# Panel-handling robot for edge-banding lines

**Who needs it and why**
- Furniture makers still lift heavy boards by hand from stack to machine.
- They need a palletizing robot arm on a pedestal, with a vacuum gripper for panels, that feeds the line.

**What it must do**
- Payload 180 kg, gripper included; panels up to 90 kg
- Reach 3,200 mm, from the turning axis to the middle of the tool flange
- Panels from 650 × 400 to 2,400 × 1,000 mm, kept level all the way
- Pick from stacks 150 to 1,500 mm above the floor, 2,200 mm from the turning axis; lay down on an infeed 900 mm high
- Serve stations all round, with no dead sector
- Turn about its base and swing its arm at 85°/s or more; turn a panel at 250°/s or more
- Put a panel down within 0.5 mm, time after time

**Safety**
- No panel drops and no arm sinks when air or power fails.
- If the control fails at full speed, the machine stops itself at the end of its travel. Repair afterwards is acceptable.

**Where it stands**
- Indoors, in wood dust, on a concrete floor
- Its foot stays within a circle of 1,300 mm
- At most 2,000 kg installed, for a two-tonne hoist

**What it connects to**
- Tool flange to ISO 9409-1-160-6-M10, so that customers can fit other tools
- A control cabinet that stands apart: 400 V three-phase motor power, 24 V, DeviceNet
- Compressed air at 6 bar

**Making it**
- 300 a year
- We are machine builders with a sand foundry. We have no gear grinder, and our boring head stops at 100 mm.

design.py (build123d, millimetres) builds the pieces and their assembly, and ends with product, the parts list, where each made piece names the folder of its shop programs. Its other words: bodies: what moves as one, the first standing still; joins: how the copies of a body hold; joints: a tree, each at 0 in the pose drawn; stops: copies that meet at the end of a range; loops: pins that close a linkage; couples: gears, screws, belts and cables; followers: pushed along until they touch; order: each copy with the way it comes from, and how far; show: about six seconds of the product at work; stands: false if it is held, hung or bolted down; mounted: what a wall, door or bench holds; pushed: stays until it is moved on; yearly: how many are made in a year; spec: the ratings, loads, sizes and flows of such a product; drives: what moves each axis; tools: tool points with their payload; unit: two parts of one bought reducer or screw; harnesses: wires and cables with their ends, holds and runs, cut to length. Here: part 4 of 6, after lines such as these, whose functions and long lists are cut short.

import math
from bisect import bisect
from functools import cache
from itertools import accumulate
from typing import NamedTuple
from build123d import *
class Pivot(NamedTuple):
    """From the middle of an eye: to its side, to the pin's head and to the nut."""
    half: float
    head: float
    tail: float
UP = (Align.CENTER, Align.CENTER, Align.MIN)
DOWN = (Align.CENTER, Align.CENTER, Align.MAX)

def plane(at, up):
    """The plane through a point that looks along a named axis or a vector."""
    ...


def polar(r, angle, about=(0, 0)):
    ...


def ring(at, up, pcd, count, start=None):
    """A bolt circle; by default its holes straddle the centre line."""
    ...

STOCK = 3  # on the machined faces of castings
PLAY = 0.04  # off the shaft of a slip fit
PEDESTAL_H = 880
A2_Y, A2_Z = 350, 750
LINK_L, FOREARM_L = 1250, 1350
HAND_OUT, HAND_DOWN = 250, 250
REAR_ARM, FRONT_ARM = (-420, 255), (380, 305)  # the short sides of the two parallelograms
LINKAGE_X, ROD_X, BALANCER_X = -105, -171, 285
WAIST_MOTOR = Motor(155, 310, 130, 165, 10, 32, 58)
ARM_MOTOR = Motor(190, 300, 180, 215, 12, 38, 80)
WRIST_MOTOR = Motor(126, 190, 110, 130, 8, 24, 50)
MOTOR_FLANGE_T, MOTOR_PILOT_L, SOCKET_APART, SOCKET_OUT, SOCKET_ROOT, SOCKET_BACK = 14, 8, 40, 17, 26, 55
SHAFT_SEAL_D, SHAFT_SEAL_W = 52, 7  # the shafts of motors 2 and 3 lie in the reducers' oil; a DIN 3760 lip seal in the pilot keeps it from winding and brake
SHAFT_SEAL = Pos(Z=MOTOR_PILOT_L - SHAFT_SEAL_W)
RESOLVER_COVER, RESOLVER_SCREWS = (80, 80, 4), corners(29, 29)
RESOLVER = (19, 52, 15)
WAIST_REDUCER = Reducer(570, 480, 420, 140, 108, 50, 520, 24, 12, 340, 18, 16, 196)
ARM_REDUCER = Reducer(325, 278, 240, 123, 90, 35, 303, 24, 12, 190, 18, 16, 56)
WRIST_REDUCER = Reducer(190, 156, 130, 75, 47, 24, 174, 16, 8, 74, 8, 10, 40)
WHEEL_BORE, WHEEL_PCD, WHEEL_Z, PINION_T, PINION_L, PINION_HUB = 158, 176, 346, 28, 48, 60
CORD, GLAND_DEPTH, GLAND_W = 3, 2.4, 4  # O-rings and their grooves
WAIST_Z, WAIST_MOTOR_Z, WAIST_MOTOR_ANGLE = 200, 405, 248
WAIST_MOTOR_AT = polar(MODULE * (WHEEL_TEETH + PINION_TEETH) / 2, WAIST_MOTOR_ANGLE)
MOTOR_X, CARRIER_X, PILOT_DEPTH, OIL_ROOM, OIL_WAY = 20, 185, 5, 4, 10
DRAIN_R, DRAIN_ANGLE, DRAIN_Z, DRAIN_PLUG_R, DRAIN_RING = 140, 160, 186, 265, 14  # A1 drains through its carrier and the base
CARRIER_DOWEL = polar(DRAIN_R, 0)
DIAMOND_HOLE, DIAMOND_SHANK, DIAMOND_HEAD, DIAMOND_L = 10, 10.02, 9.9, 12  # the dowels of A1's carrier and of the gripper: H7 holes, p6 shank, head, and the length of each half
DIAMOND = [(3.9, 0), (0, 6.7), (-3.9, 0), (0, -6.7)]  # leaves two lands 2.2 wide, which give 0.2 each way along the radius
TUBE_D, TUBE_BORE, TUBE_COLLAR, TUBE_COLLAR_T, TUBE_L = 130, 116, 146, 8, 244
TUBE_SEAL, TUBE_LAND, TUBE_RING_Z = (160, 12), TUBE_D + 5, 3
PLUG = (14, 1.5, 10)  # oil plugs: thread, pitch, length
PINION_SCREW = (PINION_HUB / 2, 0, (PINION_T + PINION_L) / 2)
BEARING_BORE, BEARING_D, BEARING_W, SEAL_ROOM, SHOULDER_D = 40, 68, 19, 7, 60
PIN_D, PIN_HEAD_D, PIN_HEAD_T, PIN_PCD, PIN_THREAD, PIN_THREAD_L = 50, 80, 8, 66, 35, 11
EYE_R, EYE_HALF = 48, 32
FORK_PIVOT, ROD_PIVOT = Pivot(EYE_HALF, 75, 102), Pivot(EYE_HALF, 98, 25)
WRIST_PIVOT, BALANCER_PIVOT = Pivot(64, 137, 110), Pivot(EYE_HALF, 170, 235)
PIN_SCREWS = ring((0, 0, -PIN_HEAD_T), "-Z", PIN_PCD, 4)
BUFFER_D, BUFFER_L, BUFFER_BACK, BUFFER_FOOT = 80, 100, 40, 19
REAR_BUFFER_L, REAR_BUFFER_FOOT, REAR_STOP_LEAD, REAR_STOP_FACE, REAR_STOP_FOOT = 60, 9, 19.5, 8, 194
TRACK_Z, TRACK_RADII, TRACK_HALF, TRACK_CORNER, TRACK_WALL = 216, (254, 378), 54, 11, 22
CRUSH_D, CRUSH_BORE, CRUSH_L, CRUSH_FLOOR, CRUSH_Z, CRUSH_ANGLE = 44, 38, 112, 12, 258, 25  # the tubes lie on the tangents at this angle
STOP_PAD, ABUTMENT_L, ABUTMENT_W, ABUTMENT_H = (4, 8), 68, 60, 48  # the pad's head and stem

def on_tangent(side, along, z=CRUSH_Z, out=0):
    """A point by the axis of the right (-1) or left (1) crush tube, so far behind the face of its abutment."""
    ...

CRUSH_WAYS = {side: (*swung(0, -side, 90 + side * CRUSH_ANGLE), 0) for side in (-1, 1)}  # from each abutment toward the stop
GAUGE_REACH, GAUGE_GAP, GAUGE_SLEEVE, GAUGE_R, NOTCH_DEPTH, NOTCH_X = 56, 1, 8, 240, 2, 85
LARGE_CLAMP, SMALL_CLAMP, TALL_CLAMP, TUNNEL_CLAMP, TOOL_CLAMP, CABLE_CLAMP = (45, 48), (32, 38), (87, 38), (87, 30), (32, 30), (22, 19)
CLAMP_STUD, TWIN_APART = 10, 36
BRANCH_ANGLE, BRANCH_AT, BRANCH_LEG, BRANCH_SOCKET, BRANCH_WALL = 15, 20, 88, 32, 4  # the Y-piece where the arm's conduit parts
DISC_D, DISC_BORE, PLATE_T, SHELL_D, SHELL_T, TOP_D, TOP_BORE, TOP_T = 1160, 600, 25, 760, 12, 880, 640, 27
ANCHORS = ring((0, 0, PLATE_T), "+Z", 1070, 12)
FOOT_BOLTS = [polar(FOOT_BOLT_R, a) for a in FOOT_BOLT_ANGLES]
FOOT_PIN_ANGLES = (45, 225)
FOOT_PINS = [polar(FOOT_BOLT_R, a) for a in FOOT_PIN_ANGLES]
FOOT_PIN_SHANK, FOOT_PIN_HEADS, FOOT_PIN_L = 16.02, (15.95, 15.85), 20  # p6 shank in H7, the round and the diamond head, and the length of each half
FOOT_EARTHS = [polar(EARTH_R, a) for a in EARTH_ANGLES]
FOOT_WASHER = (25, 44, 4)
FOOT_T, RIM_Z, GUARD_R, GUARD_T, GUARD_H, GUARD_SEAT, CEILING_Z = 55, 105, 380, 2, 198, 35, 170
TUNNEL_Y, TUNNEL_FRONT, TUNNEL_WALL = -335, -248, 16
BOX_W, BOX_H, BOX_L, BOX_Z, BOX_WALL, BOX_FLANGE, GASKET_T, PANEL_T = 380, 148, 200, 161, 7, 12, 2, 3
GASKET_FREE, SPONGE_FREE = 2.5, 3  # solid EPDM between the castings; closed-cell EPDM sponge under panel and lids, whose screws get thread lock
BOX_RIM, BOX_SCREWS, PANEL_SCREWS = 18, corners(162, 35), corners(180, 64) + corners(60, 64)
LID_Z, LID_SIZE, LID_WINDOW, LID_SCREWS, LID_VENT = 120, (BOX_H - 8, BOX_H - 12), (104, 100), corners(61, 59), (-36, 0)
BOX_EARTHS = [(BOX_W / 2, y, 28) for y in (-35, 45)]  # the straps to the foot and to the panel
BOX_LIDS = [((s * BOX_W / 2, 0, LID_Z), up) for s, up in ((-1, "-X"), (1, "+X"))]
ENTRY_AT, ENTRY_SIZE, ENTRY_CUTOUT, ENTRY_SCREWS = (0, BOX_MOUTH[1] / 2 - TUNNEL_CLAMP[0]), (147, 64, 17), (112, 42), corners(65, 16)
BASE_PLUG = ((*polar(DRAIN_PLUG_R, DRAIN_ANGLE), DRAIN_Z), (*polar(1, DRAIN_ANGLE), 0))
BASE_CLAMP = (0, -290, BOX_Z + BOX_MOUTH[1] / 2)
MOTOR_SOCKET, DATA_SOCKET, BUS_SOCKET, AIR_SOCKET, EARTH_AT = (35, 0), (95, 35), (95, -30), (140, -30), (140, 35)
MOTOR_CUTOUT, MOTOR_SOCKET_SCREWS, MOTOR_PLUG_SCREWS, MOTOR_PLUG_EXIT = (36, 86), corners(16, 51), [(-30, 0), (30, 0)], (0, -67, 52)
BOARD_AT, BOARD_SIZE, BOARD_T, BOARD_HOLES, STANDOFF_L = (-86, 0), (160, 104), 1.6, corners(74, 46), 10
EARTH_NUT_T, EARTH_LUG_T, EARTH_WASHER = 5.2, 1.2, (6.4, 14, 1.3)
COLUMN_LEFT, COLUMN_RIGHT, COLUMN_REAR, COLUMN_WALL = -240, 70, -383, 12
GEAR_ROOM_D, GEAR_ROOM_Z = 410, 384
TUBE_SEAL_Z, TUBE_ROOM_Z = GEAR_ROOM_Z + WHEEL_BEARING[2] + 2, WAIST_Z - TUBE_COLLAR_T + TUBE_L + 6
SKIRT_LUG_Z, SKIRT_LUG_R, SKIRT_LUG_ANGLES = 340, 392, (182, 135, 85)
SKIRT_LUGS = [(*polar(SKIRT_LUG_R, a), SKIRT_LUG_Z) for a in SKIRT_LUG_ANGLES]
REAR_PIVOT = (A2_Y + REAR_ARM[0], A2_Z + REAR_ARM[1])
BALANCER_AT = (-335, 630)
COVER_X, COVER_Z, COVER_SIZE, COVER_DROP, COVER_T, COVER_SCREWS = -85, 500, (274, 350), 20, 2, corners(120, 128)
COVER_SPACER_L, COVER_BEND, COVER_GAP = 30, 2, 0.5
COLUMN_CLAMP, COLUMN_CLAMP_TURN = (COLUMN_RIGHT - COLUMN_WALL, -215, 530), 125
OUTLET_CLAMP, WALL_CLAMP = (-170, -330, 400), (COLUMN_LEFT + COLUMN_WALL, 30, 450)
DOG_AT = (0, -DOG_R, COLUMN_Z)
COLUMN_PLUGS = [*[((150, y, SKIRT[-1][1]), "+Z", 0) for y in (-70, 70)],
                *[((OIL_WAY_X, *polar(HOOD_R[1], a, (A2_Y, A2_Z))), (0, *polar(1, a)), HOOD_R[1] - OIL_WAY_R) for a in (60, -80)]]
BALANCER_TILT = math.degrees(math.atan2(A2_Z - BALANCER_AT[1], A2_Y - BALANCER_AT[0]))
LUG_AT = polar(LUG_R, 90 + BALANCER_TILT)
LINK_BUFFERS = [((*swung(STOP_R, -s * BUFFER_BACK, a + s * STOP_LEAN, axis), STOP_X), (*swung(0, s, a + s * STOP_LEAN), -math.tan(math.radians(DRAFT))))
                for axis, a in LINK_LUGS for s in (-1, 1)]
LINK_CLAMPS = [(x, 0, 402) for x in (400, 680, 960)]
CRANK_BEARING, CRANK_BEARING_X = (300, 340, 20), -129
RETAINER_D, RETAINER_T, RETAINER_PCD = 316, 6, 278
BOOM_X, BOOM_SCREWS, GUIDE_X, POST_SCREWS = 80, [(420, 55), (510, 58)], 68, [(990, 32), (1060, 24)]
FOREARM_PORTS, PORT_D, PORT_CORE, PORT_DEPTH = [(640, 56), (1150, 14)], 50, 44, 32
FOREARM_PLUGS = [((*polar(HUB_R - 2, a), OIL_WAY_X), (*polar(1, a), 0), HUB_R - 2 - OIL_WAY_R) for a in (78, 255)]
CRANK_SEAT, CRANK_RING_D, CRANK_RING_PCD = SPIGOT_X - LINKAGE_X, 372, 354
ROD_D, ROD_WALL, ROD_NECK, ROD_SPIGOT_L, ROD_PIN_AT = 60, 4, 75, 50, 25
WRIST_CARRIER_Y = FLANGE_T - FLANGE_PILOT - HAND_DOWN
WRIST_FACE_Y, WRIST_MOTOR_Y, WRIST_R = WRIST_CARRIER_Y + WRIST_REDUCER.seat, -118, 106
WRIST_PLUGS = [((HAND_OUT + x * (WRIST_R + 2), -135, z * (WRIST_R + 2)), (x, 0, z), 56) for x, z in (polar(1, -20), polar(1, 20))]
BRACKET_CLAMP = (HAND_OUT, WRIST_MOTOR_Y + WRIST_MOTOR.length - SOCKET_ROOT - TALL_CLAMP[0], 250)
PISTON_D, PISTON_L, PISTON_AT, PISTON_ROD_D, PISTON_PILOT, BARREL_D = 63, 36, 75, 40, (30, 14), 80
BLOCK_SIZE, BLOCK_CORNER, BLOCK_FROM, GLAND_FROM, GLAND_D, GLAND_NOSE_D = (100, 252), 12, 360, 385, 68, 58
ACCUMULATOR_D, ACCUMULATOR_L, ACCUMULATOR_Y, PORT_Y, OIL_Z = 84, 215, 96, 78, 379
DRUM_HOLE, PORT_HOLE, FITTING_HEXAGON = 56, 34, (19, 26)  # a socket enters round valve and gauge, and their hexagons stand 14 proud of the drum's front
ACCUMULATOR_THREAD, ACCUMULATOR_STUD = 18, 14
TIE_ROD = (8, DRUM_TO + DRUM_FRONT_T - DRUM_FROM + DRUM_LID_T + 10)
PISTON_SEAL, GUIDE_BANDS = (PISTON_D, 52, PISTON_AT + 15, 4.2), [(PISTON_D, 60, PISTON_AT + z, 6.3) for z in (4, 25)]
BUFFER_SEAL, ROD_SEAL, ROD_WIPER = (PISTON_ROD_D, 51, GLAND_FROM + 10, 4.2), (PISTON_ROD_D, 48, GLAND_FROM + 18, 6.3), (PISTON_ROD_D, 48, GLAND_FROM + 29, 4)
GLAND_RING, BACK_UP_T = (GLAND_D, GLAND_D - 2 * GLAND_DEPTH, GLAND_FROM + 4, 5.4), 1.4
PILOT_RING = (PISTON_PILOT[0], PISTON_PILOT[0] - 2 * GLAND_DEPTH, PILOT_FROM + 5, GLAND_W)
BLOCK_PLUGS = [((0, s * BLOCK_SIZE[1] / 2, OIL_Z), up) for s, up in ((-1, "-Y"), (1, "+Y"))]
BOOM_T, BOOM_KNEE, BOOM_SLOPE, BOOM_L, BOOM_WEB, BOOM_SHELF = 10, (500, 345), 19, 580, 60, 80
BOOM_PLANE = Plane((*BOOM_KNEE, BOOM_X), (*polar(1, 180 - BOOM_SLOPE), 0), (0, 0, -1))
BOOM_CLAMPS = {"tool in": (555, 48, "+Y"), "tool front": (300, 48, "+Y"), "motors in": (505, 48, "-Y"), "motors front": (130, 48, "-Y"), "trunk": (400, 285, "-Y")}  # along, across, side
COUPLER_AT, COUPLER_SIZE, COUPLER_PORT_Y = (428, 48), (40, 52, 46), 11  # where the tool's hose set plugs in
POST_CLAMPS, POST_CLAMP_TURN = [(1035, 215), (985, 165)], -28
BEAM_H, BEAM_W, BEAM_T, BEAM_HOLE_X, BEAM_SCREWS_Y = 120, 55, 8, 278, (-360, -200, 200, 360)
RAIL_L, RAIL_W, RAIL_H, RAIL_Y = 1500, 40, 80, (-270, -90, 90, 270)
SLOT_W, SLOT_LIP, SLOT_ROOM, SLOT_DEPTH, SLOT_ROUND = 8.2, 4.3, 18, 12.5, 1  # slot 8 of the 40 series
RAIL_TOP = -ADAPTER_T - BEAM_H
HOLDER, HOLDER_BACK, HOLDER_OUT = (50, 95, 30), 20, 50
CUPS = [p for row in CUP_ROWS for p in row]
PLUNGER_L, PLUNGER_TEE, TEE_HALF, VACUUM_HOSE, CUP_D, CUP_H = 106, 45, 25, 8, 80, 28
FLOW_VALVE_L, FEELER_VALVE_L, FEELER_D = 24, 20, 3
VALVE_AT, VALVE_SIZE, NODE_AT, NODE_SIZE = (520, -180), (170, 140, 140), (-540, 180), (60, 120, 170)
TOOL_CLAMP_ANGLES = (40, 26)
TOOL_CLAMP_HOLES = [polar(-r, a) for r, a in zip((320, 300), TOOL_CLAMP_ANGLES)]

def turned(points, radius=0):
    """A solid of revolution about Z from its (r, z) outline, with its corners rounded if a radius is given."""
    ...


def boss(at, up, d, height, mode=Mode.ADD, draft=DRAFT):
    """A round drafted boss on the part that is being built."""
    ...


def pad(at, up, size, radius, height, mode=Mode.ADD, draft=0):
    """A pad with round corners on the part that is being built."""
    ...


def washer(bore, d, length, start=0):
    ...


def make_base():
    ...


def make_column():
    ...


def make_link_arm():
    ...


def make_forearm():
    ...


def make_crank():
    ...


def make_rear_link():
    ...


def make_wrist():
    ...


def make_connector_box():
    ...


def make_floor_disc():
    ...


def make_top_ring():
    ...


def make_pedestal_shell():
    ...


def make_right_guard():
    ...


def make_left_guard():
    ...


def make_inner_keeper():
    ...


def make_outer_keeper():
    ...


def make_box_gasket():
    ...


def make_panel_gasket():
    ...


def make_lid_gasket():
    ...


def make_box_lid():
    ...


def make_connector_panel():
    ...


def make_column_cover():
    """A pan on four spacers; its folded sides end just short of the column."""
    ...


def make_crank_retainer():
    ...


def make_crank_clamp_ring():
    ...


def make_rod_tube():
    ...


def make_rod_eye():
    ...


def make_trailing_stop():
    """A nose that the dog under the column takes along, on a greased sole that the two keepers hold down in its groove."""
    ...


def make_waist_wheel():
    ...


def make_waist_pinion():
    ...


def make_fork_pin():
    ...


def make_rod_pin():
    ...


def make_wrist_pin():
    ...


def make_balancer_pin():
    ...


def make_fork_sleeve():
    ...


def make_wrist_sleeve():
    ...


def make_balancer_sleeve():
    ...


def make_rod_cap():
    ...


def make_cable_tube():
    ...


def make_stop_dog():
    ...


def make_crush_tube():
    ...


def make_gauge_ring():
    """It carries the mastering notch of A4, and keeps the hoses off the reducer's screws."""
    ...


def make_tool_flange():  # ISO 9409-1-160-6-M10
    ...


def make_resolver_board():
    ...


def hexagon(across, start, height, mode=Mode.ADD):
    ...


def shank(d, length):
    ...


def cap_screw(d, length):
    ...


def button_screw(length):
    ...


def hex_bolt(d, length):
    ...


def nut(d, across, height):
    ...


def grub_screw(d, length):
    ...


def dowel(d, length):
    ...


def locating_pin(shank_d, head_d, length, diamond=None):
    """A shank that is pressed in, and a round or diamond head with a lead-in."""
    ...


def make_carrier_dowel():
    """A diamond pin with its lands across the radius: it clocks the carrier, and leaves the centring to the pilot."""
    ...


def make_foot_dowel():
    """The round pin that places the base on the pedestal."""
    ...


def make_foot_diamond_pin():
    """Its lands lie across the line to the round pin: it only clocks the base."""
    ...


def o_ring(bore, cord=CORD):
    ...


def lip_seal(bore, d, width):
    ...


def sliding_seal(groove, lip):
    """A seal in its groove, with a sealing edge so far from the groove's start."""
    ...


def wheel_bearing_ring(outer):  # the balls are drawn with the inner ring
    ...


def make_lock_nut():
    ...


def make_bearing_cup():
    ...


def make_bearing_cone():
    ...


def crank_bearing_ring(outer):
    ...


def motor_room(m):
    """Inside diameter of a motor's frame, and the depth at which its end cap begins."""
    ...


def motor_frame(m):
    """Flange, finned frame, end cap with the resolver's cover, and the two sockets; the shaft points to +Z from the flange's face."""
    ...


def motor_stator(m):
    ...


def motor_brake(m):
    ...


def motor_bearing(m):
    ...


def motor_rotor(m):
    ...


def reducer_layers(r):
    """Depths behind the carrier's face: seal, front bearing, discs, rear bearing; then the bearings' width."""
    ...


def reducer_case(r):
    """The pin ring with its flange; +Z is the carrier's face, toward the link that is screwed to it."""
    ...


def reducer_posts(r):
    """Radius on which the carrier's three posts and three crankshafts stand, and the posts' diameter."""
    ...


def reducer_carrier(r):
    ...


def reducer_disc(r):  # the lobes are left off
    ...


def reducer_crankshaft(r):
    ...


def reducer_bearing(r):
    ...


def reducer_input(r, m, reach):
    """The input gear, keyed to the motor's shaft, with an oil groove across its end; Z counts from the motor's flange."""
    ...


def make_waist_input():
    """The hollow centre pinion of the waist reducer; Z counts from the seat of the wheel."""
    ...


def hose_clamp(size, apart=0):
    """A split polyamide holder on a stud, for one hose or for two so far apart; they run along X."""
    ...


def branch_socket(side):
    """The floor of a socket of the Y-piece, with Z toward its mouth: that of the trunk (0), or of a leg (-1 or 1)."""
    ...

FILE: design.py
def make_branch_piece():  # the ribs that grip the conduits' corrugations are left off
    height, fork = LARGE_CLAMP[0], (BRANCH_AT, 0, LARGE_CLAMP[0])
    with BuildPart() as part:
        add(turned([*shank(CLAMP_STUD, 10), (18, 0), (18, height), (0, height)]))
        for wall, mode in ((BRANCH_WALL, Mode.ADD), (0, Mode.SUBTRACT)):
            add(plane((0, 0, height), "+X") * turned([(0, -BRANCH_SOCKET), (LARGE_CLAMP[1] / 2 + wall, -BRANCH_SOCKET), (LARGE_CLAMP[1] / 2 + wall, 2 * BRANCH_AT), (12 + wall, 70), (0, 70)]), mode=mode)
            for side in (-1, 1):
                boss(fork, tuple(branch_socket(side).z_dir), SMALL_CLAMP[1] + 2 * wall, BRANCH_LEG + BRANCH_SOCKET, mode, 0)
    return part.part


def buffer(length, foot):
    r = BUFFER_D / 2
    return turned([(8.25, 0), (r - 3, 0), (r, 3), (r, length - 3), (r - 3, length), (13, length), (13, foot), (8.25, foot)])


def make_stop_pad():
    (head, stem), r = STOP_PAD, CRUSH_BORE / 2 + 0.2
    return turned([(0, -stem), (r - 1, -stem), (r, 2 - stem), (r, 0), (CRUSH_D / 2, 0), (CRUSH_D / 2, head), (0, head)])


def make_gauge_cartridge():
    """The gauge presses the sprung feeler onto the other link; the feeler is drawn at rest and in one with its sleeve"""
    r, nose = GAUGE_SLEEVE / 2, 5 - GAUGE_REACH
    with BuildPart() as part:
        add(turned([(0, -GAUGE_REACH), (1.5, 2 - GAUGE_REACH), (1.5, nose), (r - 0.5, nose), (r, nose + 0.5), (r, -10), (CLAMP_STUD / 2, -9), (CLAMP_STUD / 2, 0),
                    (7, 0), (7, 20), (6, 22), (0, 22)]))
        hexagon(17, 0, 7)
    return part.part


def make_cable_entry():  # its ten slit grommets are drawn as one bore
    with BuildPart() as part:
        pad((0, 0, 0), "+Z", ENTRY_SIZE[:2], 5, ENTRY_SIZE[2])
        Cylinder(TUNNEL_CLAMP[1] / 2, ENTRY_SIZE[2], align=UP, mode=Mode.SUBTRACT)
        with Locations(*ENTRY_SCREWS):
            Cylinder(2.75, ENTRY_SIZE[2], align=UP, mode=Mode.SUBTRACT)
    return part.part


def make_tool_coupler():
    """A push-in union for the air and an M12 feed-through for the bus, side by side along Y; their insides are left undrawn."""
    with BuildPart() as part:
        pad((0, 0, 0), "+Z", COUPLER_SIZE[:2], 4, COUPLER_SIZE[2])
        fillet(part.edges().group_by(Axis.Z)[-1], 3)
        add(turned([*shank(CLAMP_STUD, 10), (0, 0)]))
    return part.part


def make_accumulator():
    with BuildPart() as part:
        with Locations((0, 0, 12)):
            Cylinder(ACCUMULATOR_D / 2, ACCUMULATOR_L, align=UP)
        fillet(part.edges().filter_by(GeomType.CIRCLE), 28)
        add(turned([*shank(ACCUMULATOR_THREAD, ACCUMULATOR_STUD), (14, 0), (14, ACCUMULATOR_L + 24), (0, ACCUMULATOR_L + 24)]))
        add(turned([(0, -ACCUMULATOR_STUD), (4, -ACCUMULATOR_STUD), (4, 20), (22, 22), (37, 42), (37, ACCUMULATOR_L - 18), (22, ACCUMULATOR_L + 2), (0, ACCUMULATOR_L + 4)]), mode=Mode.SUBTRACT)
    return part.part


def make_pressure_gauge():
    across, high = FITTING_HEXAGON
    with BuildPart() as part:
        add(turned([*shank(PLUG[0], 10), (8, 0), (8, high + 2), (20, high + 2), (20, high + 20), (18, high + 20), (18, high + 18), (0, high + 18)]))
        hexagon(across, 0, high)
    return part.part


def make_filling_valve():
    across, high = FITTING_HEXAGON
    with BuildPart() as part:
        add(turned([*shank(PLUG[0], 10), (8, 0), (8, high + 10), (0, high + 10)]))
        hexagon(across, 0, high)
    return part.part


def make_grommet():
    r = PORT_D / 2
    return turned([(r - 6, -9), (r + 0.3, -9), (r + 0.3, 1), (r + 4, 1), (r + 3, 4), (r - 6, 4)])


def make_motor_socket():
    with BuildPart() as part:
        pad((0, 0, 0), "+Z", (76, 112), 4, 8)
        pad((0, 0, -PANEL_T), "+Z", MOTOR_CUTOUT, 2, 28)
        for points, d in ((MOTOR_SOCKET_SCREWS, 4), (MOTOR_PLUG_SCREWS, 6)):
            with Locations(*points):
                Cylinder(d / 2, 8, align=UP, mode=Mode.SUBTRACT)
    return part.part


def make_motor_plug():
    with BuildPart() as part:
        pad((0, 0, 8), "+Z", (44, 94), 5, 68)
        fillet(part.edges().group_by(Axis.Z)[-1], 4)
        boss(MOTOR_PLUG_EXIT, "+Y", 34, 22, draft=0)
        pad((0, 0, 8), "+Z", (76, 24), 6, 5)
        with Locations(*MOTOR_PLUG_SCREWS):
            Cylinder(3.3, 30, mode=Mode.SUBTRACT)
        pad((0, 0, 0), "+Z", MOTOR_CUTOUT, 2, 25, Mode.SUBTRACT)
    return part.part


def make_round_socket():
    return turned([(5, -14), (10, -14), (10, 0), (14, 0), (14, 4), (11.5, 4), (11.5, 20), (5, 20)])


def make_round_plug():
    return turned([(11.5, 8), (14, 8), (14, 32), (12, 34), (12, 58), (8, 70), (0, 70), (0, 20), (11.5, 20)])


def make_slot_nut():
    with BuildPart() as part:
        Box(22, SLOT_ROOM - 2.4, 7.5, align=DOWN)
        Cylinder(4, 7.5, align=DOWN, mode=Mode.SUBTRACT)
    return part.part


def make_plunger():
    """A sprung hollow stem with a hose tee on top; its spring and stroke are left off"""
    with BuildPart() as part:
        add(turned([(0, -PLUNGER_L - 10), (6, -PLUNGER_L - 10), (6, -PLUNGER_L), (9, -PLUNGER_L), (9, 12 - PLUNGER_L), (7.5, 12 - PLUNGER_L), (7.5, -55), (10, -55), (10, 0), (8, 0), (8, PLUNGER_TEE), (0, PLUNGER_TEE)]))
        hexagon(27, 0, 9)
        with Locations((0, 0, PLUNGER_TEE)):
            Cylinder(9, 2 * TEE_HALF, rotation=(0, 90, 0))
            Cylinder(VACUUM_HOSE / 2, 2 * TEE_HALF, rotation=(0, 90, 0), mode=Mode.SUBTRACT)
            Cylinder(2.5, PLUNGER_L + PLUNGER_TEE + 10, align=DOWN, mode=Mode.SUBTRACT)
    return part.part


def make_flow_valve():
    """The rush of air through an open cup draws a ball onto its seat; ball and filter are left off"""
    with BuildPart() as part:
        hexagon(17, -FLOW_VALVE_L, FLOW_VALVE_L)
        add(Pos(Z=-FLOW_VALVE_L) * turned([*shank(12, 10), (0, 0)]))
        Cylinder(6, 11, align=DOWN, mode=Mode.SUBTRACT)
        Cylinder(2.5, FLOW_VALVE_L + 10, align=DOWN, mode=Mode.SUBTRACT)
    return part.part


def make_feeler_valve():
    """A panel pushes the pin that reaches through the cup; the pin is drawn at rest and in one with the valve"""
    with BuildPart() as part:
        hexagon(17, -FEELER_VALVE_L, FEELER_VALVE_L)
        add(Pos(Z=-FEELER_VALVE_L) * turned([(0, 2 - CUP_H), (FEELER_D / 2, 2 - CUP_H), (FEELER_D / 2, -10), *shank(12, 10)[1:], (0, 0)]))
        Cylinder(6, 11, align=DOWN, mode=Mode.SUBTRACT)
    return part.part


def make_cover_spacer():
    """Bears the cover's screw"""
    with BuildPart() as part:
        hexagon(10, 0, COVER_SPACER_L)
        add(turned([*shank(6, 10), (0, 0)]))
        with Locations((0, 0, COVER_SPACER_L)):
            Cylinder(3, 14, align=DOWN, mode=Mode.SUBTRACT)
    return part.part


def make_suction_cup():
    r = CUP_D / 2
    return turned([(6, 0), (13, 0), (13, -10), (24, -13), (r, 2 - CUP_H), (r, -CUP_H), (r - 3, -CUP_H), (22, -18), (3, -16), (3, -12), (6, -12)])


def make_valve_block():
    """Four ejectors with their valves and vacuum switches on a foot."""
    w, l, h = VALVE_SIZE
    with BuildPart() as part:
        pad((0, 0, 0), "+Z", (w, 220), 6, 8)
        pad((0, 0, 8), "+Z", (w, l), 4, 60)
        for k in range(4):
            pad((0, (k - 1.5) * l / 4, 68), "+Z", (w - 20, l / 4 - 4), 3, h - 90)
            boss((45, (k - 1.5) * l / 4, h - 22), "+Z", 28, 22, draft=0)
        with Locations(*[(0, y) for y in RAIL_Y[1:3]]):
            Cylinder(4.5, 16, mode=Mode.SUBTRACT)
    return part.part


def make_bus_node():
    with BuildPart() as part:
        pad((0, 0, 8), "+Z", NODE_SIZE[:2], 6, NODE_SIZE[2] - 8)
        fillet(part.edges().group_by(Axis.Z)[-1], 4)
        pad((0, 0, 0), "+Z", (NODE_SIZE[0], 220), 6, 8)
        with Locations(*[(0, y) for y in RAIL_Y[1:3]]):
            Cylinder(4.5, 16, mode=Mode.SUBTRACT)
    return part.part


def make_waist_motor(): return motor_frame(WAIST_MOTOR)
def make_waist_stator(): return motor_stator(WAIST_MOTOR)
def make_waist_brake(): return motor_brake(WAIST_MOTOR)
def make_waist_rotor(): return motor_rotor(WAIST_MOTOR)
def make_waist_rotor_bearing(): return motor_bearing(WAIST_MOTOR)
def make_arm_motor(): return motor_frame(ARM_MOTOR)
def make_resolver_screw(): return cap_screw(6, 12)
def make_arm_stator(): return motor_stator(ARM_MOTOR)
def make_arm_brake(): return motor_brake(ARM_MOTOR)
def make_arm_rotor(): return motor_rotor(ARM_MOTOR)
def make_arm_rotor_bearing(): return motor_bearing(ARM_MOTOR)
def make_arm_shaft_seal(): return lip_seal(ARM_MOTOR.shaft_d, SHAFT_SEAL_D, SHAFT_SEAL_W)
def make_wrist_motor(): return motor_frame(WRIST_MOTOR)
def make_wrist_stator(): return motor_stator(WRIST_MOTOR)
def make_wrist_brake(): return motor_brake(WRIST_MOTOR)
def make_wrist_rotor(): return motor_rotor(WRIST_MOTOR)
def make_wrist_rotor_bearing(): return motor_bearing(WRIST_MOTOR)
def make_waist_resolver(): return washer(*RESOLVER)
def make_arm_resolver(): return washer(*RESOLVER)
def make_wrist_resolver(): return washer(*RESOLVER)
def make_crank_outer_ring(): return crank_bearing_ring(True)
def make_crank_inner_ring(): return crank_bearing_ring(False)
def make_air_bulkhead(): return turned([(4, -14), (10, -14), (10, 0), (13, 0), (13, 6), (10, 6), (10, 24), (4, 24)])
def make_socket_nut(): return nut(20, 24, 4)
def make_box_vent(): return turned([(0, -9), (10, -9), (10, 0), (12, 0), (12, 5), (10, 7), (0, 7)])
def make_waist_case(): return reducer_case(WAIST_REDUCER)
def make_waist_carrier(): return reducer_carrier(WAIST_REDUCER)
def make_waist_disc(): return reducer_disc(WAIST_REDUCER)
def make_waist_crankshaft(): return reducer_crankshaft(WAIST_REDUCER)
def make_waist_main_bearing(): return reducer_bearing(WAIST_REDUCER)
def make_waist_lip_seal(): return lip_seal(WAIST_REDUCER.carrier_d, WAIST_REDUCER.carrier_d + 10, 8)
def make_arm_case(): return reducer_case(ARM_REDUCER)
def make_arm_carrier(): return reducer_carrier(ARM_REDUCER)
def make_arm_disc(): return reducer_disc(ARM_REDUCER)
def make_arm_crankshaft(): return reducer_crankshaft(ARM_REDUCER)
def make_arm_main_bearing(): return reducer_bearing(ARM_REDUCER)
def make_arm_lip_seal(): return lip_seal(ARM_REDUCER.carrier_d, ARM_REDUCER.carrier_d + 10, 8)
def make_arm_input(): return reducer_input(ARM_REDUCER, ARM_MOTOR, CARRIER_X - MOTOR_X)
def make_wrist_case(): return reducer_case(WRIST_REDUCER)
def make_wrist_carrier(): return reducer_carrier(WRIST_REDUCER)
def make_wrist_disc(): return reducer_disc(WRIST_REDUCER)
def make_wrist_crankshaft(): return reducer_crankshaft(WRIST_REDUCER)
def make_wrist_main_bearing(): return reducer_bearing(WRIST_REDUCER)
def make_wrist_lip_seal(): return lip_seal(WRIST_REDUCER.carrier_d, WRIST_REDUCER.carrier_d + 10, 5)
def make_wrist_input(): return reducer_input(WRIST_REDUCER, WRIST_MOTOR, WRIST_MOTOR_Y - WRIST_CARRIER_Y)
def make_waist_case_ring(): return o_ring(WAIST_REDUCER.pilot - 2 * GLAND_DEPTH)
def make_arm_case_ring(): return o_ring(ARM_REDUCER.pilot - 2 * GLAND_DEPTH)
def make_wrist_case_ring(): return o_ring(WRIST_REDUCER.pilot - 2 * GLAND_DEPTH)
def make_waist_motor_ring(): return o_ring(WAIST_MOTOR.pilot - 2 * GLAND_DEPTH)
def make_arm_motor_ring(): return o_ring(ARM_MOTOR.pilot - 2 * GLAND_DEPTH)
def make_wrist_motor_ring(): return o_ring(WRIST_MOTOR.pilot - 2 * GLAND_DEPTH)
def make_piston_seal(): return sliding_seal(PISTON_SEAL, 2.2)
def make_buffer_seal(): return sliding_seal(BUFFER_SEAL, 1.2)
def make_rod_seal(): return sliding_seal(ROD_SEAL, 1.2)
def make_rod_wiper(): return sliding_seal(ROD_WIPER, 3.4)
def make_guide_band(): return washer(GUIDE_BANDS[0][1], PISTON_D - 0.06, GUIDE_BANDS[0][3] - 0.1)
def make_gland_ring(): return o_ring(GLAND_RING[1])
def make_backup_ring(): return washer(GLAND_RING[1], GLAND_D, BACK_UP_T, GLAND_RING[2] + GLAND_W)
def make_pilot_ring(): return o_ring(PILOT_RING[1])
def make_drain_ring(): return o_ring(DRAIN_RING)
def make_wheel_outer_ring(): return wheel_bearing_ring(True)
def make_wheel_inner_ring(): return wheel_bearing_ring(False)
def make_bus_socket(): return turned([(0, -14), (10, -14), (10, 0), (13, 0), (13, 4), (8, 4), (8, 16), (0, 16)])
def make_tube_ring(): return o_ring(TUBE_LAND - 2 * GLAND_DEPTH)
def make_tube_seal(): return lip_seal(TUBE_D, *TUBE_SEAL)
def make_pivot_seal(): return lip_seal(PIN_D - PLAY, BEARING_D, SEAL_ROOM - 1)
def make_large_clamp(): return hose_clamp(LARGE_CLAMP)
def make_small_clamp(): return hose_clamp(SMALL_CLAMP)
def make_cable_clamp(): return hose_clamp(CABLE_CLAMP)
def make_tall_clamp(): return hose_clamp(TALL_CLAMP)
def make_tunnel_clamp(): return hose_clamp(TUNNEL_CLAMP)
def make_tool_clamp(): return hose_clamp(TOOL_CLAMP)
def make_twin_clamp(): return hose_clamp(TOOL_CLAMP, TWIN_APART)
def make_blanking_plug(): return turned([*shank(VACUUM_HOSE, 16), (7, 0), (7, 6), (0, 6)])
def make_oil_plug(): return grub_screw(PLUG[0], PLUG[2])
def make_pinion_screw(): return grub_screw(8, 10)
def make_flange_dowel(): return locating_pin(DIAMOND_SHANK, DIAMOND_HEAD, DIAMOND_L, DIAMOND)
def make_ring_dowel(): return dowel(6, 20)
def make_rod_spring_pin(): return washer(6, 10, ROD_D)
def make_anchor(): return turned([(0, 0), (10, 0), (10, 61), (9, 62), (0, 62)])
def make_anchor_washer(): return washer(21, 37, 3)
def make_anchor_nut(): return nut(20, 30, 18)
def make_foot_bolt(): return cap_screw(24, 120)
def make_foot_washer(): return washer(*FOOT_WASHER)
def make_foot_nut(): return nut(24, 36, 21.5)
def make_case_screw(): return cap_screw(12, 60)
def make_waist_case_screw(): return cap_screw(12, 70)
def make_carrier_screw(): return cap_screw(16, 55)
def make_buffer(): return buffer(BUFFER_L, BUFFER_FOOT)
def make_rear_buffer(): return buffer(REAR_BUFFER_L, REAR_BUFFER_FOOT)
def make_buffer_screw(): return cap_screw(16, 40)
def make_rear_buffer_screw(): return cap_screw(16, 30)
def make_crush_screw(): return cap_screw(10, 80)
def make_screw_m12x35(): return cap_screw(12, 35)
def make_screw_m12x25(): return cap_screw(12, 25)
def make_screw_m10x30(): return cap_screw(10, 30)
def make_screw_m10x25(): return cap_screw(10, 25)
def make_screw_m8x40(): return cap_screw(8, 40)
def make_screw_m8x30(): return cap_screw(8, 30)
def make_screw_m8x25(): return cap_screw(8, 25)
def make_screw_m6x20(): return cap_screw(6, 20)
def make_screw_m5x30(): return cap_screw(5, 30)
def make_socket_screw(): return cap_screw(4, 8)
def make_board_screw(): return cap_screw(3, 6)
def make_button_screw(): return button_screw(12)
def make_retainer_screw(): return button_screw(16)
def make_box_screw(): return button_screw(16)
def make_earth_stud(): return cap_screw(6, 16)
def make_earth_screw(): return cap_screw(6, 12)
def make_earth_washer(): return washer(*EARTH_WASHER)
def make_earth_nut(): return nut(6, 10, EARTH_NUT_T)
def make_drum_bolt(): return hex_bolt(10, 35)
def make_tie_rod(): return dowel(*TIE_ROD)
def make_drum_washer(): return washer(8.4, 16, 1.6)
def make_drum_nut(): return nut(8, 13, 6.8)
def make_rail_bolt(): return hex_bolt(8, 20)
def make_beam_nut(): return nut(8, 13, 6.8)
def make_standoff(): return nut(3, 5.5, STANDOFF_L)


# ---------------------------------------------------------------- places

def on(frame, at, up, lift=0):
    """The place in a frame that looks along "up", lifted off its point."""
    return frame * plane(at, up).offset(lift).location


def each(frame, points, up, lift=0):
    return [on(frame, at, up, lift) for at in points]


def sideways(y, z, turn=0):
    """The frame of a link on a horizontal axis."""
    return FOOT * Pos(0, y, z) * Plane.YZ.location * Rot(Z=turn)


def bolt_ring(frame, pcd, count, z, up="+Z"):
    return each(frame, ring((0, 0, z), "+Z", pcd, count), up)


def case_screws(frame, r):
    return bolt_ring(frame, r.case_pcd, r.case_n, r.flange_t - r.seat)


def motor_screws(frame, m):
    return bolt_ring(frame, m.pcd, 4, -MOTOR_FLANGE_T, "-Z")


def rotor_bearings(frame, m):
    return [frame * Pos(Z=z) for z in (-18, -motor_room(m)[1])]


def main_bearings(frame, r):
    _, _, discs, rear, w = reducer_layers(r)
    return [frame * Pos(Z=-discs), frame * Pos(Z=-rear - w)]


def discs(frame, r):
    _, _, front, rear, _ = reducer_layers(r)
    return [frame * Pos(Z=1 - rear), frame * Pos(Z=1 - (front + rear) / 2)]


def crankshafts(frame, r):
    return each(frame, ring((0, 0, -reducer_layers(r)[3]), "+Z", 2 * reducer_posts(r)[0], 3, 60), "+Z")


def tee_mouth(cup, side):
    return cup[0] + side * TEE_HALF, cup[1] + math.copysign(HOLDER_OUT, cup[1]), RAIL_TOP - RAIL_H + PLUNGER_TEE


FLIP = Rot(X=180)
FOOT = Pos(Z=PEDESTAL_H)
LINK = sideways(A2_Y, A2_Z, 90)
FOREARM = sideways(A2_Y, A2_Z + LINK_L)
HAND = FOREARM * Pos(X=FOREARM_L)
REAR_LINK = sideways(*REAR_PIVOT, 90) * Pos(Z=LINKAGE_X)
ROD = FOREARM * Pos(*FRONT_ARM, ROD_X)
BALANCER = on(FOOT, (BALANCER_X, *BALANCER_AT), (0, *polar(1, BALANCER_TILT)))
GRIPPER = FOOT * Pos(0, A2_Y + FOREARM_L + HAND_OUT, A2_Z + LINK_L - HAND_DOWN)
BOOM = FOREARM * BOOM_PLANE.location
BOX = on(FOOT, (0, TUNNEL_Y - GASKET_T, BOX_Z), "-Y")
PANEL = BOX * Pos(Z=BOX_L + GASKET_T + PANEL_T)
LIDS = [on(BOX, at, up, GASKET_T) for at, up in BOX_LIDS]
EARTH_POINTS = [*each(FOOT, FOOT_EARTHS, "+Z", FOOT_T), on(FOOT, FOOT_EARTHS[2], "-Z", TOP_T), *each(BOX, BOX_EARTHS, "+X")]
ENTRY = BOX * Pos(*ENTRY_AT, BOX_FLANGE + STOCK)
SQUEEZED, SPONGE_SQUEEZED = (Pos(Z=-(GASKET_T + free) / 2) for free in (GASKET_FREE, SPONGE_FREE))  # a gasket, from the face that lies on it
BOARD = PANEL * Pos(*BOARD_AT, -PANEL_T - STANDOFF_L) * FLIP
COVER = on(FOOT, (COVER_X, COLUMN_REAR, COVER_Z), "-Y")
WHEEL = FOOT * Pos(Z=WHEEL_Z) * Rot(Z=WAIST_MOTOR_ANGLE)
PINION = FOOT * Pos(*WAIST_MOTOR_AT, WHEEL_Z - 1) * Rot(Z=WAIST_MOTOR_ANGLE)
WAIST_GEAR = on(FOOT, (0, 0, WAIST_Z), "-Z")
ARM_GEARS = [LINK * Pos(x, 0, CARRIER_X) for x in (0, LINK_L)]
WRIST_GEAR = on(HAND, (HAND_OUT, WRIST_CARRIER_Y, 0), "-Y")
MOTORS = [on(FOOT, (*WAIST_MOTOR_AT, WAIST_MOTOR_Z), "-Z") * Rot(Z=90), LINK * Pos(Z=MOTOR_X), FOREARM * Pos(Z=MOTOR_X) * Rot(Z=180), on(HAND, (HAND_OUT, WRIST_MOTOR_Y, 0), "-Y")]
MOTOR_SIZES = [WAIST_MOTOR, ARM_MOTOR, ARM_MOTOR, WRIST_MOTOR]
TRACK = FOOT * Pos(Z=TRACK_Z)
CRUSH_TUBES = [on(FOOT, on_tangent(side, 0), way) for side, way in CRUSH_WAYS.items()]
BUFFERS = [on(LINK, at, way) for at, way in LINK_BUFFERS]
REAR_BUFFER = BUFFERS.pop(1)

HOLDERS = [GRIPPER * Pos(x, y, RAIL_TOP - RAIL_H) * Rot(Z=180 * (y < 0)) for x, y in CUPS]
PLUNGERS = [p * Pos(Y=HOLDER_OUT) for p in HOLDERS]
RAIL_BOLTS = [(x, y, RAIL_TOP) for y in RAIL_Y for x in (-BEAM_HOLE_X, BEAM_HOLE_X)] + [(x, y + s, RAIL_TOP) for x, y in (VALVE_AT, NODE_AT) for s in RAIL_Y[1:3]]


class Joint(NamedTuple):
    """A passive pivot: its place (Z toward the pin's head), its sizes, and the pieces and bodies of eye and pin."""
    frame: Location
    size: Pivot
    eye: str
    eye_body: str
    pin: str
    sleeve: str
    pin_body: str


PIVOTS = [Joint(REAR_LINK * FLIP, FORK_PIVOT, "Column-1", "column", "Fork pin-1", "Fork sleeve-1", "rear link"),
          Joint(REAR_LINK * Pos(X=LINK_L) * FLIP, FORK_PIVOT, "Crank-1", "crank", "Fork pin-2", "Fork sleeve-2", "rear link"),
          Joint(LINK * Pos(*LUG_AT, BALANCER_X), FORK_PIVOT, "Cylinder eye-1", "piston", "Fork pin-3", "Fork sleeve-3", "link arm"),
          Joint(on(FOOT, (BALANCER_X, *BALANCER_AT), "+X"), BALANCER_PIVOT, "Barrel cap-1", "cylinder", "Balancer pin-1", "Balancer sleeve-1", "column"),
          Joint(HAND * FLIP, WRIST_PIVOT, "Forearm-1", "forearm", "Wrist pin-1", "Wrist sleeve-1", "wrist"),
          Joint(ROD, ROD_PIVOT, "Rod eye-1", "rod", "Rod pin-1", "", "crank"),
          Joint(ROD * Pos(X=FOREARM_L), ROD_PIVOT, "Rod eye-2", "rod", "Rod pin-2", "", "wrist")]
PINS = [j.frame * Pos(Z=j.size.head) * FLIP for j in PIVOTS]
SLEEVES = [j.frame * FLIP * Pos(Z=j.size.half - SEAL_ROOM) for j in PIVOTS]
BEARINGS = [j.frame * turn * Pos(Z=j.size.half - SEAL_ROOM - BEARING_W) for j in PIVOTS for turn in (Rot(), FLIP)]
SEALS = [j.frame * turn * Pos(Z=j.size.half - 0.5) * FLIP for turn in (Rot(), FLIP) for j in PIVOTS if j.sleeve or turn is not FLIP]
BOOM_CLAMP = {name: on(BOOM, (a, -BOOM_T * (up == "-Y"), -b), up) for name, (a, b, up) in BOOM_CLAMPS.items()}
LARGE_CLAMPS = [*[FOOT * Pos(at) * Rot(Z=a - 90) for at, a in zip(SKIRT_LUGS, SKIRT_LUG_ANGLES)], *each(LINK, LINK_CLAMPS, "+Z"), on(FOOT, OUTLET_CLAMP, "+Z")]
SMALL_CLAMPS = [on(FOOT, COLUMN_CLAMP, "-X") * Rot(Z=COLUMN_CLAMP_TURN), *[BOOM_CLAMP[name] for name in ("tool in", "motors in", "motors front")]]
TOOL_CLAMPS = [*[GRIPPER * Pos(p) * Rot(Z=a) for p, a in zip(TOOL_CLAMP_HOLES, TOOL_CLAMP_ANGLES)], *[FOREARM * Pos(*p, GUIDE_X + BOOM_T) * Rot(Z=POST_CLAMP_TURN) for p in POST_CLAMPS]]
TUNNEL_CLAMPS, TALL_CLAMPS = [on(FOOT, BASE_CLAMP, "-Z") * Rot(Z=90)], [on(HAND, BRACKET_CLAMP, "+Y") * Rot(Z=90)]
COUPLER = on(BOOM, (COUPLER_AT[0], 0, -COUPLER_AT[1]), "+Y")
CABLE_CLAMPS = [on(FOOT, WALL_CLAMP, "+X")]
OIL_PLUGS = [on(frame, at, up, -1) for frame, plugs in ((FOOT, COLUMN_PLUGS), (FOREARM, FOREARM_PLUGS), (HAND, WRIST_PLUGS), (BALANCER, BLOCK_PLUGS),
                                                       (FOOT, [BASE_PLUG]), (WRIST_GEAR, [((0, 0, 0), "+Z")])) for at, up, *_ in plugs]


def copies(piece, places):
    return [piece.moved(place) for place in places]


if __name__ == "__main__":
    assembly = Compound(children=[
        Pos() * make_floor_disc(),  # Floor disc-1
        Pos(Z=PLATE_T) * make_pedestal_shell(),  # Pedestal shell-1
        Pos(Z=PEDESTAL_H - TOP_T) * make_top_ring(),  # Top ring-1
        *copies(make_anchor(), each(Pos(), ANCHORS, "+Z", -PLATE_T)),  # Anchor
        *copies(make_anchor_washer(), each(Pos(), ANCHORS, "+Z")),  # Anchor washer
        *copies(make_anchor_nut(), each(Pos(), ANCHORS, "+Z", 3)),  # Anchor nut
        FOOT * make_base(),  # Base-1
        FOOT * Pos(*FOOT_PINS[0], -FOOT_PIN_L) * make_foot_dowel(),  # Foot dowel-1
        FOOT * Pos(*FOOT_PINS[1], -FOOT_PIN_L) * Rot(Z=FOOT_PIN_ANGLES[1]) * make_foot_diamond_pin(),  # Foot diamond pin-1
        *copies(make_foot_bolt(), each(FOOT, FOOT_BOLTS, "+Z", FOOT_T)),  # Foot bolt
        *copies(make_foot_washer(), each(FOOT, FOOT_BOLTS, "-Z", TOP_T)),  # Foot washer
        *copies(make_foot_nut(), each(FOOT, FOOT_BOLTS, "-Z", TOP_T + FOOT_WASHER[2])),  # Foot nut
        FOOT * Pos(Z=RIM_Z + 1) * make_right_guard(),  # Right guard-1
        FOOT * Pos(Z=RIM_Z + 1) * make_left_guard(),  # Left guard-1
        FOOT * Pos(Z=WAIST_Z - TUBE_COLLAR_T) * make_cable_tube(),  # Cable tube-1
        FOOT * Pos(Z=WAIST_Z + TUBE_RING_Z + GLAND_W / 2) * make_tube_ring(),  # Tube ring-1
        FOOT * Pos(*polar(DRAIN_R, DRAIN_ANGLE), WAIST_Z - GLAND_DEPTH / 2) * make_drain_ring(),  # Drain ring-1
        FOOT * Pos(*CARRIER_DOWEL, WAIST_Z - DIAMOND_L) * make_carrier_dowel(),  # Carrier dowel-1
        FOOT * make_trailing_stop(),  # Trailing stop-1
        TRACK * make_inner_keeper(),  # Inner keeper-1
        TRACK * make_outer_keeper(),  # Outer keeper-1
        *copies(make_crush_tube(), CRUSH_TUBES),  # Crush tube
        *copies(make_stop_pad(), [p * Pos(Z=CRUSH_L) for p in CRUSH_TUBES]),  # Stop pad
        *copies(make_crush_screw(), [p * FLIP * Pos(Z=ABUTMENT_L) for p in CRUSH_TUBES]),  # Crush screw
        BOX * SQUEEZED * make_box_gasket(),  # Box gasket-1
        BOX * make_connector_box(),  # Connector box-1
        ENTRY * make_cable_entry(),  # Cable entry-1
        *copies(make_screw_m5x30(), each(ENTRY, ENTRY_SCREWS, "+Z", ENTRY_SIZE[2])),  # Screw M5x30
        *copies(make_lid_gasket(), [lid * SPONGE_SQUEEZED for lid in LIDS]),  # Lid gasket
        *copies(make_box_lid(), LIDS),  # Box lid
        *copies(make_box_screw(), each(PANEL, PANEL_SCREWS, "+Z") + [p for lid in LIDS for p in each(lid, LID_SCREWS, "+Z", PANEL_T)]),  # Box screw
        PANEL * Pos(Z=-PANEL_T) * SPONGE_SQUEEZED * make_panel_gasket(),  # Panel gasket-1
        PANEL * Pos(Z=-PANEL_T) * make_connector_panel(),  # Connector panel-1
        PANEL * Pos(MOTOR_SOCKET) * make_motor_socket(),  # Motor socket-1
        PANEL * Pos(MOTOR_SOCKET) * make_motor_plug(),  # Motor plug-1
        *copies(make_socket_screw(), each(PANEL * Pos(MOTOR_SOCKET), MOTOR_SOCKET_SCREWS, "-Z", PANEL_T)),  # Socket screw
        PANEL * Pos(DATA_SOCKET) * make_round_socket(),  # Round socket-1
        PANEL * Pos(DATA_SOCKET) * make_round_plug(),  # Round plug-1
        PANEL * Pos(BUS_SOCKET) * make_bus_socket(),  # Bus socket-1
        PANEL * Pos(AIR_SOCKET) * make_air_bulkhead(),  # Air bulkhead-1
        *copies(make_socket_nut(), each(PANEL, [DATA_SOCKET, BUS_SOCKET, AIR_SOCKET], "-Z", PANEL_T)),  # Socket nut
        *copies(make_socket_nut(), [on(lid, LID_VENT, "-Z") for lid in LIDS]),  # Socket nut
        *copies(make_box_vent(), [on(lid, LID_VENT, "+Z", PANEL_T) for lid in LIDS]),  # Box vent
        on(PANEL, EARTH_AT, "-Z", PANEL_T) * make_earth_stud(),  # Earth stud-1
        *copies(make_earth_nut(), [PANEL * Pos(*EARTH_AT, z) for z in (0, EARTH_NUT_T + EARTH_LUG_T)]),  # Earth nut
        *copies(make_earth_washer(), EARTH_POINTS),  # Earth washer
        *copies(make_earth_screw(), [p * Pos(Z=EARTH_WASHER[2] + EARTH_LUG_T) for p in EARTH_POINTS]),  # Earth screw
        BOARD * make_resolver_board(),  # Resolver board-1
        *copies(make_standoff(), each(BOARD, BOARD_HOLES, "-Z")),  # Standoff
        *copies(make_board_screw(), each(BOARD, BOARD_HOLES, "-Z", STANDOFF_L + PANEL_T) + each(BOARD, BOARD_HOLES, "+Z", BOARD_T)),  # Board screw
        FOOT * make_column(),  # Column-1
        COVER * make_column_cover(),  # Column cover-1
        *copies(make_cover_spacer(), each(COVER, COVER_SCREWS, "+Z")),  # Cover spacer
        FOOT * Pos(Z=TUBE_SEAL_Z + TUBE_SEAL[1]) * FLIP * make_tube_seal(),  # Tube seal-1
        FOOT * Pos(Z=GEAR_ROOM_Z) * make_wheel_outer_ring(),  # Wheel outer ring-1
        FOOT * Pos(Z=GEAR_ROOM_Z) * make_wheel_inner_ring(),  # Wheel inner ring-1
        FOOT * Pos(DOG_AT) * make_stop_dog(),  # Stop dog-1
        WAIST_GEAR * make_waist_case(),  # Waist case-1
        WAIST_GEAR * make_waist_carrier(),  # Waist carrier-1
        *copies(make_waist_disc(), discs(WAIST_GEAR, WAIST_REDUCER)),  # Waist disc
        *copies(make_waist_crankshaft(), crankshafts(WAIST_GEAR, WAIST_REDUCER)),  # Waist crankshaft
        *copies(make_waist_main_bearing(), main_bearings(WAIST_GEAR, WAIST_REDUCER)),  # Waist main bearing
        WAIST_GEAR * Pos(Z=-8) * FLIP * make_waist_lip_seal(),  # Waist lip seal-1
        WAIST_GEAR * Pos(Z=-WAIST_REDUCER.seat - 6) * make_waist_case_ring(),  # Waist case ring-1
        WHEEL * make_waist_input(),  # Waist input-1
        WHEEL * make_waist_wheel(),  # Waist wheel-1
        PINION * make_waist_pinion(),  # Waist pinion-1
        on(PINION, PINION_SCREW, "+X", -1) * make_pinion_screw(),  # Pinion screw-1
        MOTORS[0] * make_waist_motor(),  # Waist motor-1
        MOTORS[0] * make_waist_stator(),  # Waist stator-1
        MOTORS[0] * make_waist_brake(),  # Waist brake-1
        MOTORS[0] * Rot(Z=-90 - WAIST_MOTOR_ANGLE) * make_waist_rotor(),  # Waist rotor-1
        *copies(make_waist_rotor_bearing(), rotor_bearings(MOTORS[0], WAIST_MOTOR)),  # Waist rotor bearing
        MOTORS[0] * Pos(Z=4.5) * make_waist_motor_ring(),  # Waist motor ring-1
        LINK * make_link_arm(),  # Link arm-1
        *copies(make_buffer(), BUFFERS),  # Buffer
        *copies(make_buffer_screw(), [p * Pos(Z=BUFFER_FOOT) for p in BUFFERS]),  # Buffer screw
        REAR_BUFFER * make_rear_buffer(),  # Rear buffer-1
        REAR_BUFFER * Pos(Z=REAR_BUFFER_FOOT) * make_rear_buffer_screw(),  # Rear buffer screw-1
        *copies(make_arm_case(), ARM_GEARS),  # Arm case
        *copies(make_arm_carrier(), ARM_GEARS),  # Arm carrier
        *copies(make_arm_disc(), [p for g in ARM_GEARS for p in discs(g, ARM_REDUCER)]),  # Arm disc
        *copies(make_arm_crankshaft(), [p for g in ARM_GEARS for p in crankshafts(g, ARM_REDUCER)]),  # Arm crankshaft
        *copies(make_arm_main_bearing(), [p for g in ARM_GEARS for p in main_bearings(g, ARM_REDUCER)]),  # Arm main bearing
        *copies(make_arm_lip_seal(), [g * Pos(Z=-8) * FLIP for g in ARM_GEARS]),  # Arm lip seal
        *copies(make_arm_case_ring(), [g * Pos(Z=-ARM_REDUCER.seat - 6) for g in ARM_GEARS]),  # Arm case ring
        *copies(make_arm_input(), MOTORS[1:3]),  # Arm input
        *copies(make_arm_motor(), MOTORS[1:3]),  # Arm motor
        *copies(make_arm_stator(), MOTORS[1:3]),  # Arm stator
        *copies(make_arm_brake(), MOTORS[1:3]),  # Arm brake
        *copies(make_arm_rotor(), MOTORS[1:3]),  # Arm rotor
        *copies(make_arm_rotor_bearing(), [p for m in MOTORS[1:3] for p in rotor_bearings(m, ARM_MOTOR)]),  # Arm rotor bearing
        *copies(make_arm_shaft_seal(), [m * SHAFT_SEAL for m in MOTORS[1:3]]),  # Arm shaft seal
        *copies(make_arm_motor_ring(), [m * Pos(Z=4.5) for m in MOTORS[1:3]]),  # Arm motor ring
        MOTORS[0] * Pos(Z=6 - WAIST_MOTOR.length) * make_waist_resolver(),  # Waist resolver-1
        *copies(make_arm_resolver(), [m * Pos(Z=6 - ARM_MOTOR.length) for m in MOTORS[1:3]]),  # Arm resolver
        *copies(make_resolver_screw(), [p for m in MOTORS[1:3] for p in each(m, RESOLVER_SCREWS, "-Z", ARM_MOTOR.length + RESOLVER_COVER[2])]),  # Resolver screw
        MOTORS[3] * Pos(Z=6 - WRIST_MOTOR.length) * make_wrist_resolver(),  # Wrist resolver-1
        FOREARM * make_forearm(),  # Forearm-1
        *copies(make_grommet(), each(FOREARM, FOREARM_PORTS, "+Z", GUIDE_X)),  # Grommet
        FOREARM * Pos(Z=LINKAGE_X) * make_crank(),  # Crank-1
        FOREARM * Pos(Z=CRANK_BEARING_X) * make_crank_outer_ring(),  # Crank outer ring-1
        FOREARM * Pos(Z=CRANK_BEARING_X) * make_crank_inner_ring(),  # Crank inner ring-1
        FOREARM * Pos(Z=CRANK_BEARING_X - RETAINER_T) * make_crank_clamp_ring(),  # Crank clamp ring-1
        FOREARM * Pos(Z=CRANK_BEARING_X - RETAINER_T) * make_crank_retainer(),  # Crank retainer-1
        *copies(make_retainer_screw(), [p for pcd in (RETAINER_PCD, CRANK_RING_PCD) for p in bolt_ring(FOREARM, pcd, 8, CRANK_BEARING_X - RETAINER_T, "-Z")]),  # Retainer screw
        REAR_LINK * make_rear_link(),  # Rear link-1
        on(ROD, (ROD_NECK, 0, 0), "+X") * Rot(Z=90) * make_rod_tube(),  # Rod tube-1
        *copies(make_rod_eye(), [ROD, ROD * Pos(X=FOREARM_L) * Rot(Z=180)]),  # Rod eye
        *copies(make_rod_spring_pin(), [ROD * Pos(x, 0, -ROD_D / 2) for x in (ROD_NECK + ROD_PIN_AT, FOREARM_L - ROD_NECK - ROD_PIN_AT)]),  # Rod spring pin
        *copies(make_rod_cap(), [j.frame * Pos(Z=-EYE_HALF) for j in PIVOTS[5:]]),  # Rod cap
        *copies(make_fork_pin(), PINS[:3]),  # Fork pin
        PINS[3] * make_balancer_pin(),  # Balancer pin-1
        PINS[4] * make_wrist_pin(),  # Wrist pin-1
        *copies(make_rod_pin(), PINS[5:]),  # Rod pin
        *copies(make_fork_sleeve(), SLEEVES[:3]),  # Fork sleeve
        SLEEVES[3] * make_balancer_sleeve(),  # Balancer sleeve-1
        SLEEVES[4] * make_wrist_sleeve(),  # Wrist sleeve-1
        *copies(make_bearing_cup(), BEARINGS),  # Bearing cup
        *copies(make_bearing_cone(), BEARINGS),  # Bearing cone
        *copies(make_pivot_seal(), SEALS),  # Pivot seal
        *copies(make_lock_nut(), [j.frame * FLIP * Pos(Z=j.size.tail) for j in PIVOTS]),  # Lock nut
        *copies(make_screw_m6x20(), [p for pin in PINS for p in each(pin, PIN_SCREWS, "-Z")]),  # Screw M6x20
        HAND * make_wrist(),  # Wrist-1
        WRIST_GEAR * make_wrist_case(),  # Wrist case-1
        WRIST_GEAR * make_wrist_carrier(),  # Wrist carrier-1
        *copies(make_wrist_disc(), discs(WRIST_GEAR, WRIST_REDUCER)),  # Wrist disc
        *copies(make_wrist_crankshaft(), crankshafts(WRIST_GEAR, WRIST_REDUCER)),  # Wrist crankshaft
        *copies(make_wrist_main_bearing(), main_bearings(WRIST_GEAR, WRIST_REDUCER)),  # Wrist main bearing
        WRIST_GEAR * Pos(Z=-8) * FLIP * make_wrist_lip_seal(),  # Wrist lip seal-1
        WRIST_GEAR * Pos(Z=-WRIST_REDUCER.seat - 6) * make_wrist_case_ring(),  # Wrist case ring-1
        MOTORS[3] * make_wrist_input(),  # Wrist input-1
        MOTORS[3] * make_wrist_motor(),  # Wrist motor-1
        MOTORS[3] * make_wrist_stator(),  # Wrist stator-1
        MOTORS[3] * make_wrist_brake(),  # Wrist brake-1
        MOTORS[3] * make_wrist_rotor(),  # Wrist rotor-1
        *copies(make_wrist_rotor_bearing(), rotor_bearings(MOTORS[3], WRIST_MOTOR)),  # Wrist rotor bearing
        MOTORS[3] * Pos(Z=4.5) * make_wrist_motor_ring(),  # Wrist motor ring-1
        GRIPPER * make_tool_flange(),  # Tool flange-1
        GRIPPER * make_gauge_ring(),  # Gauge ring-1
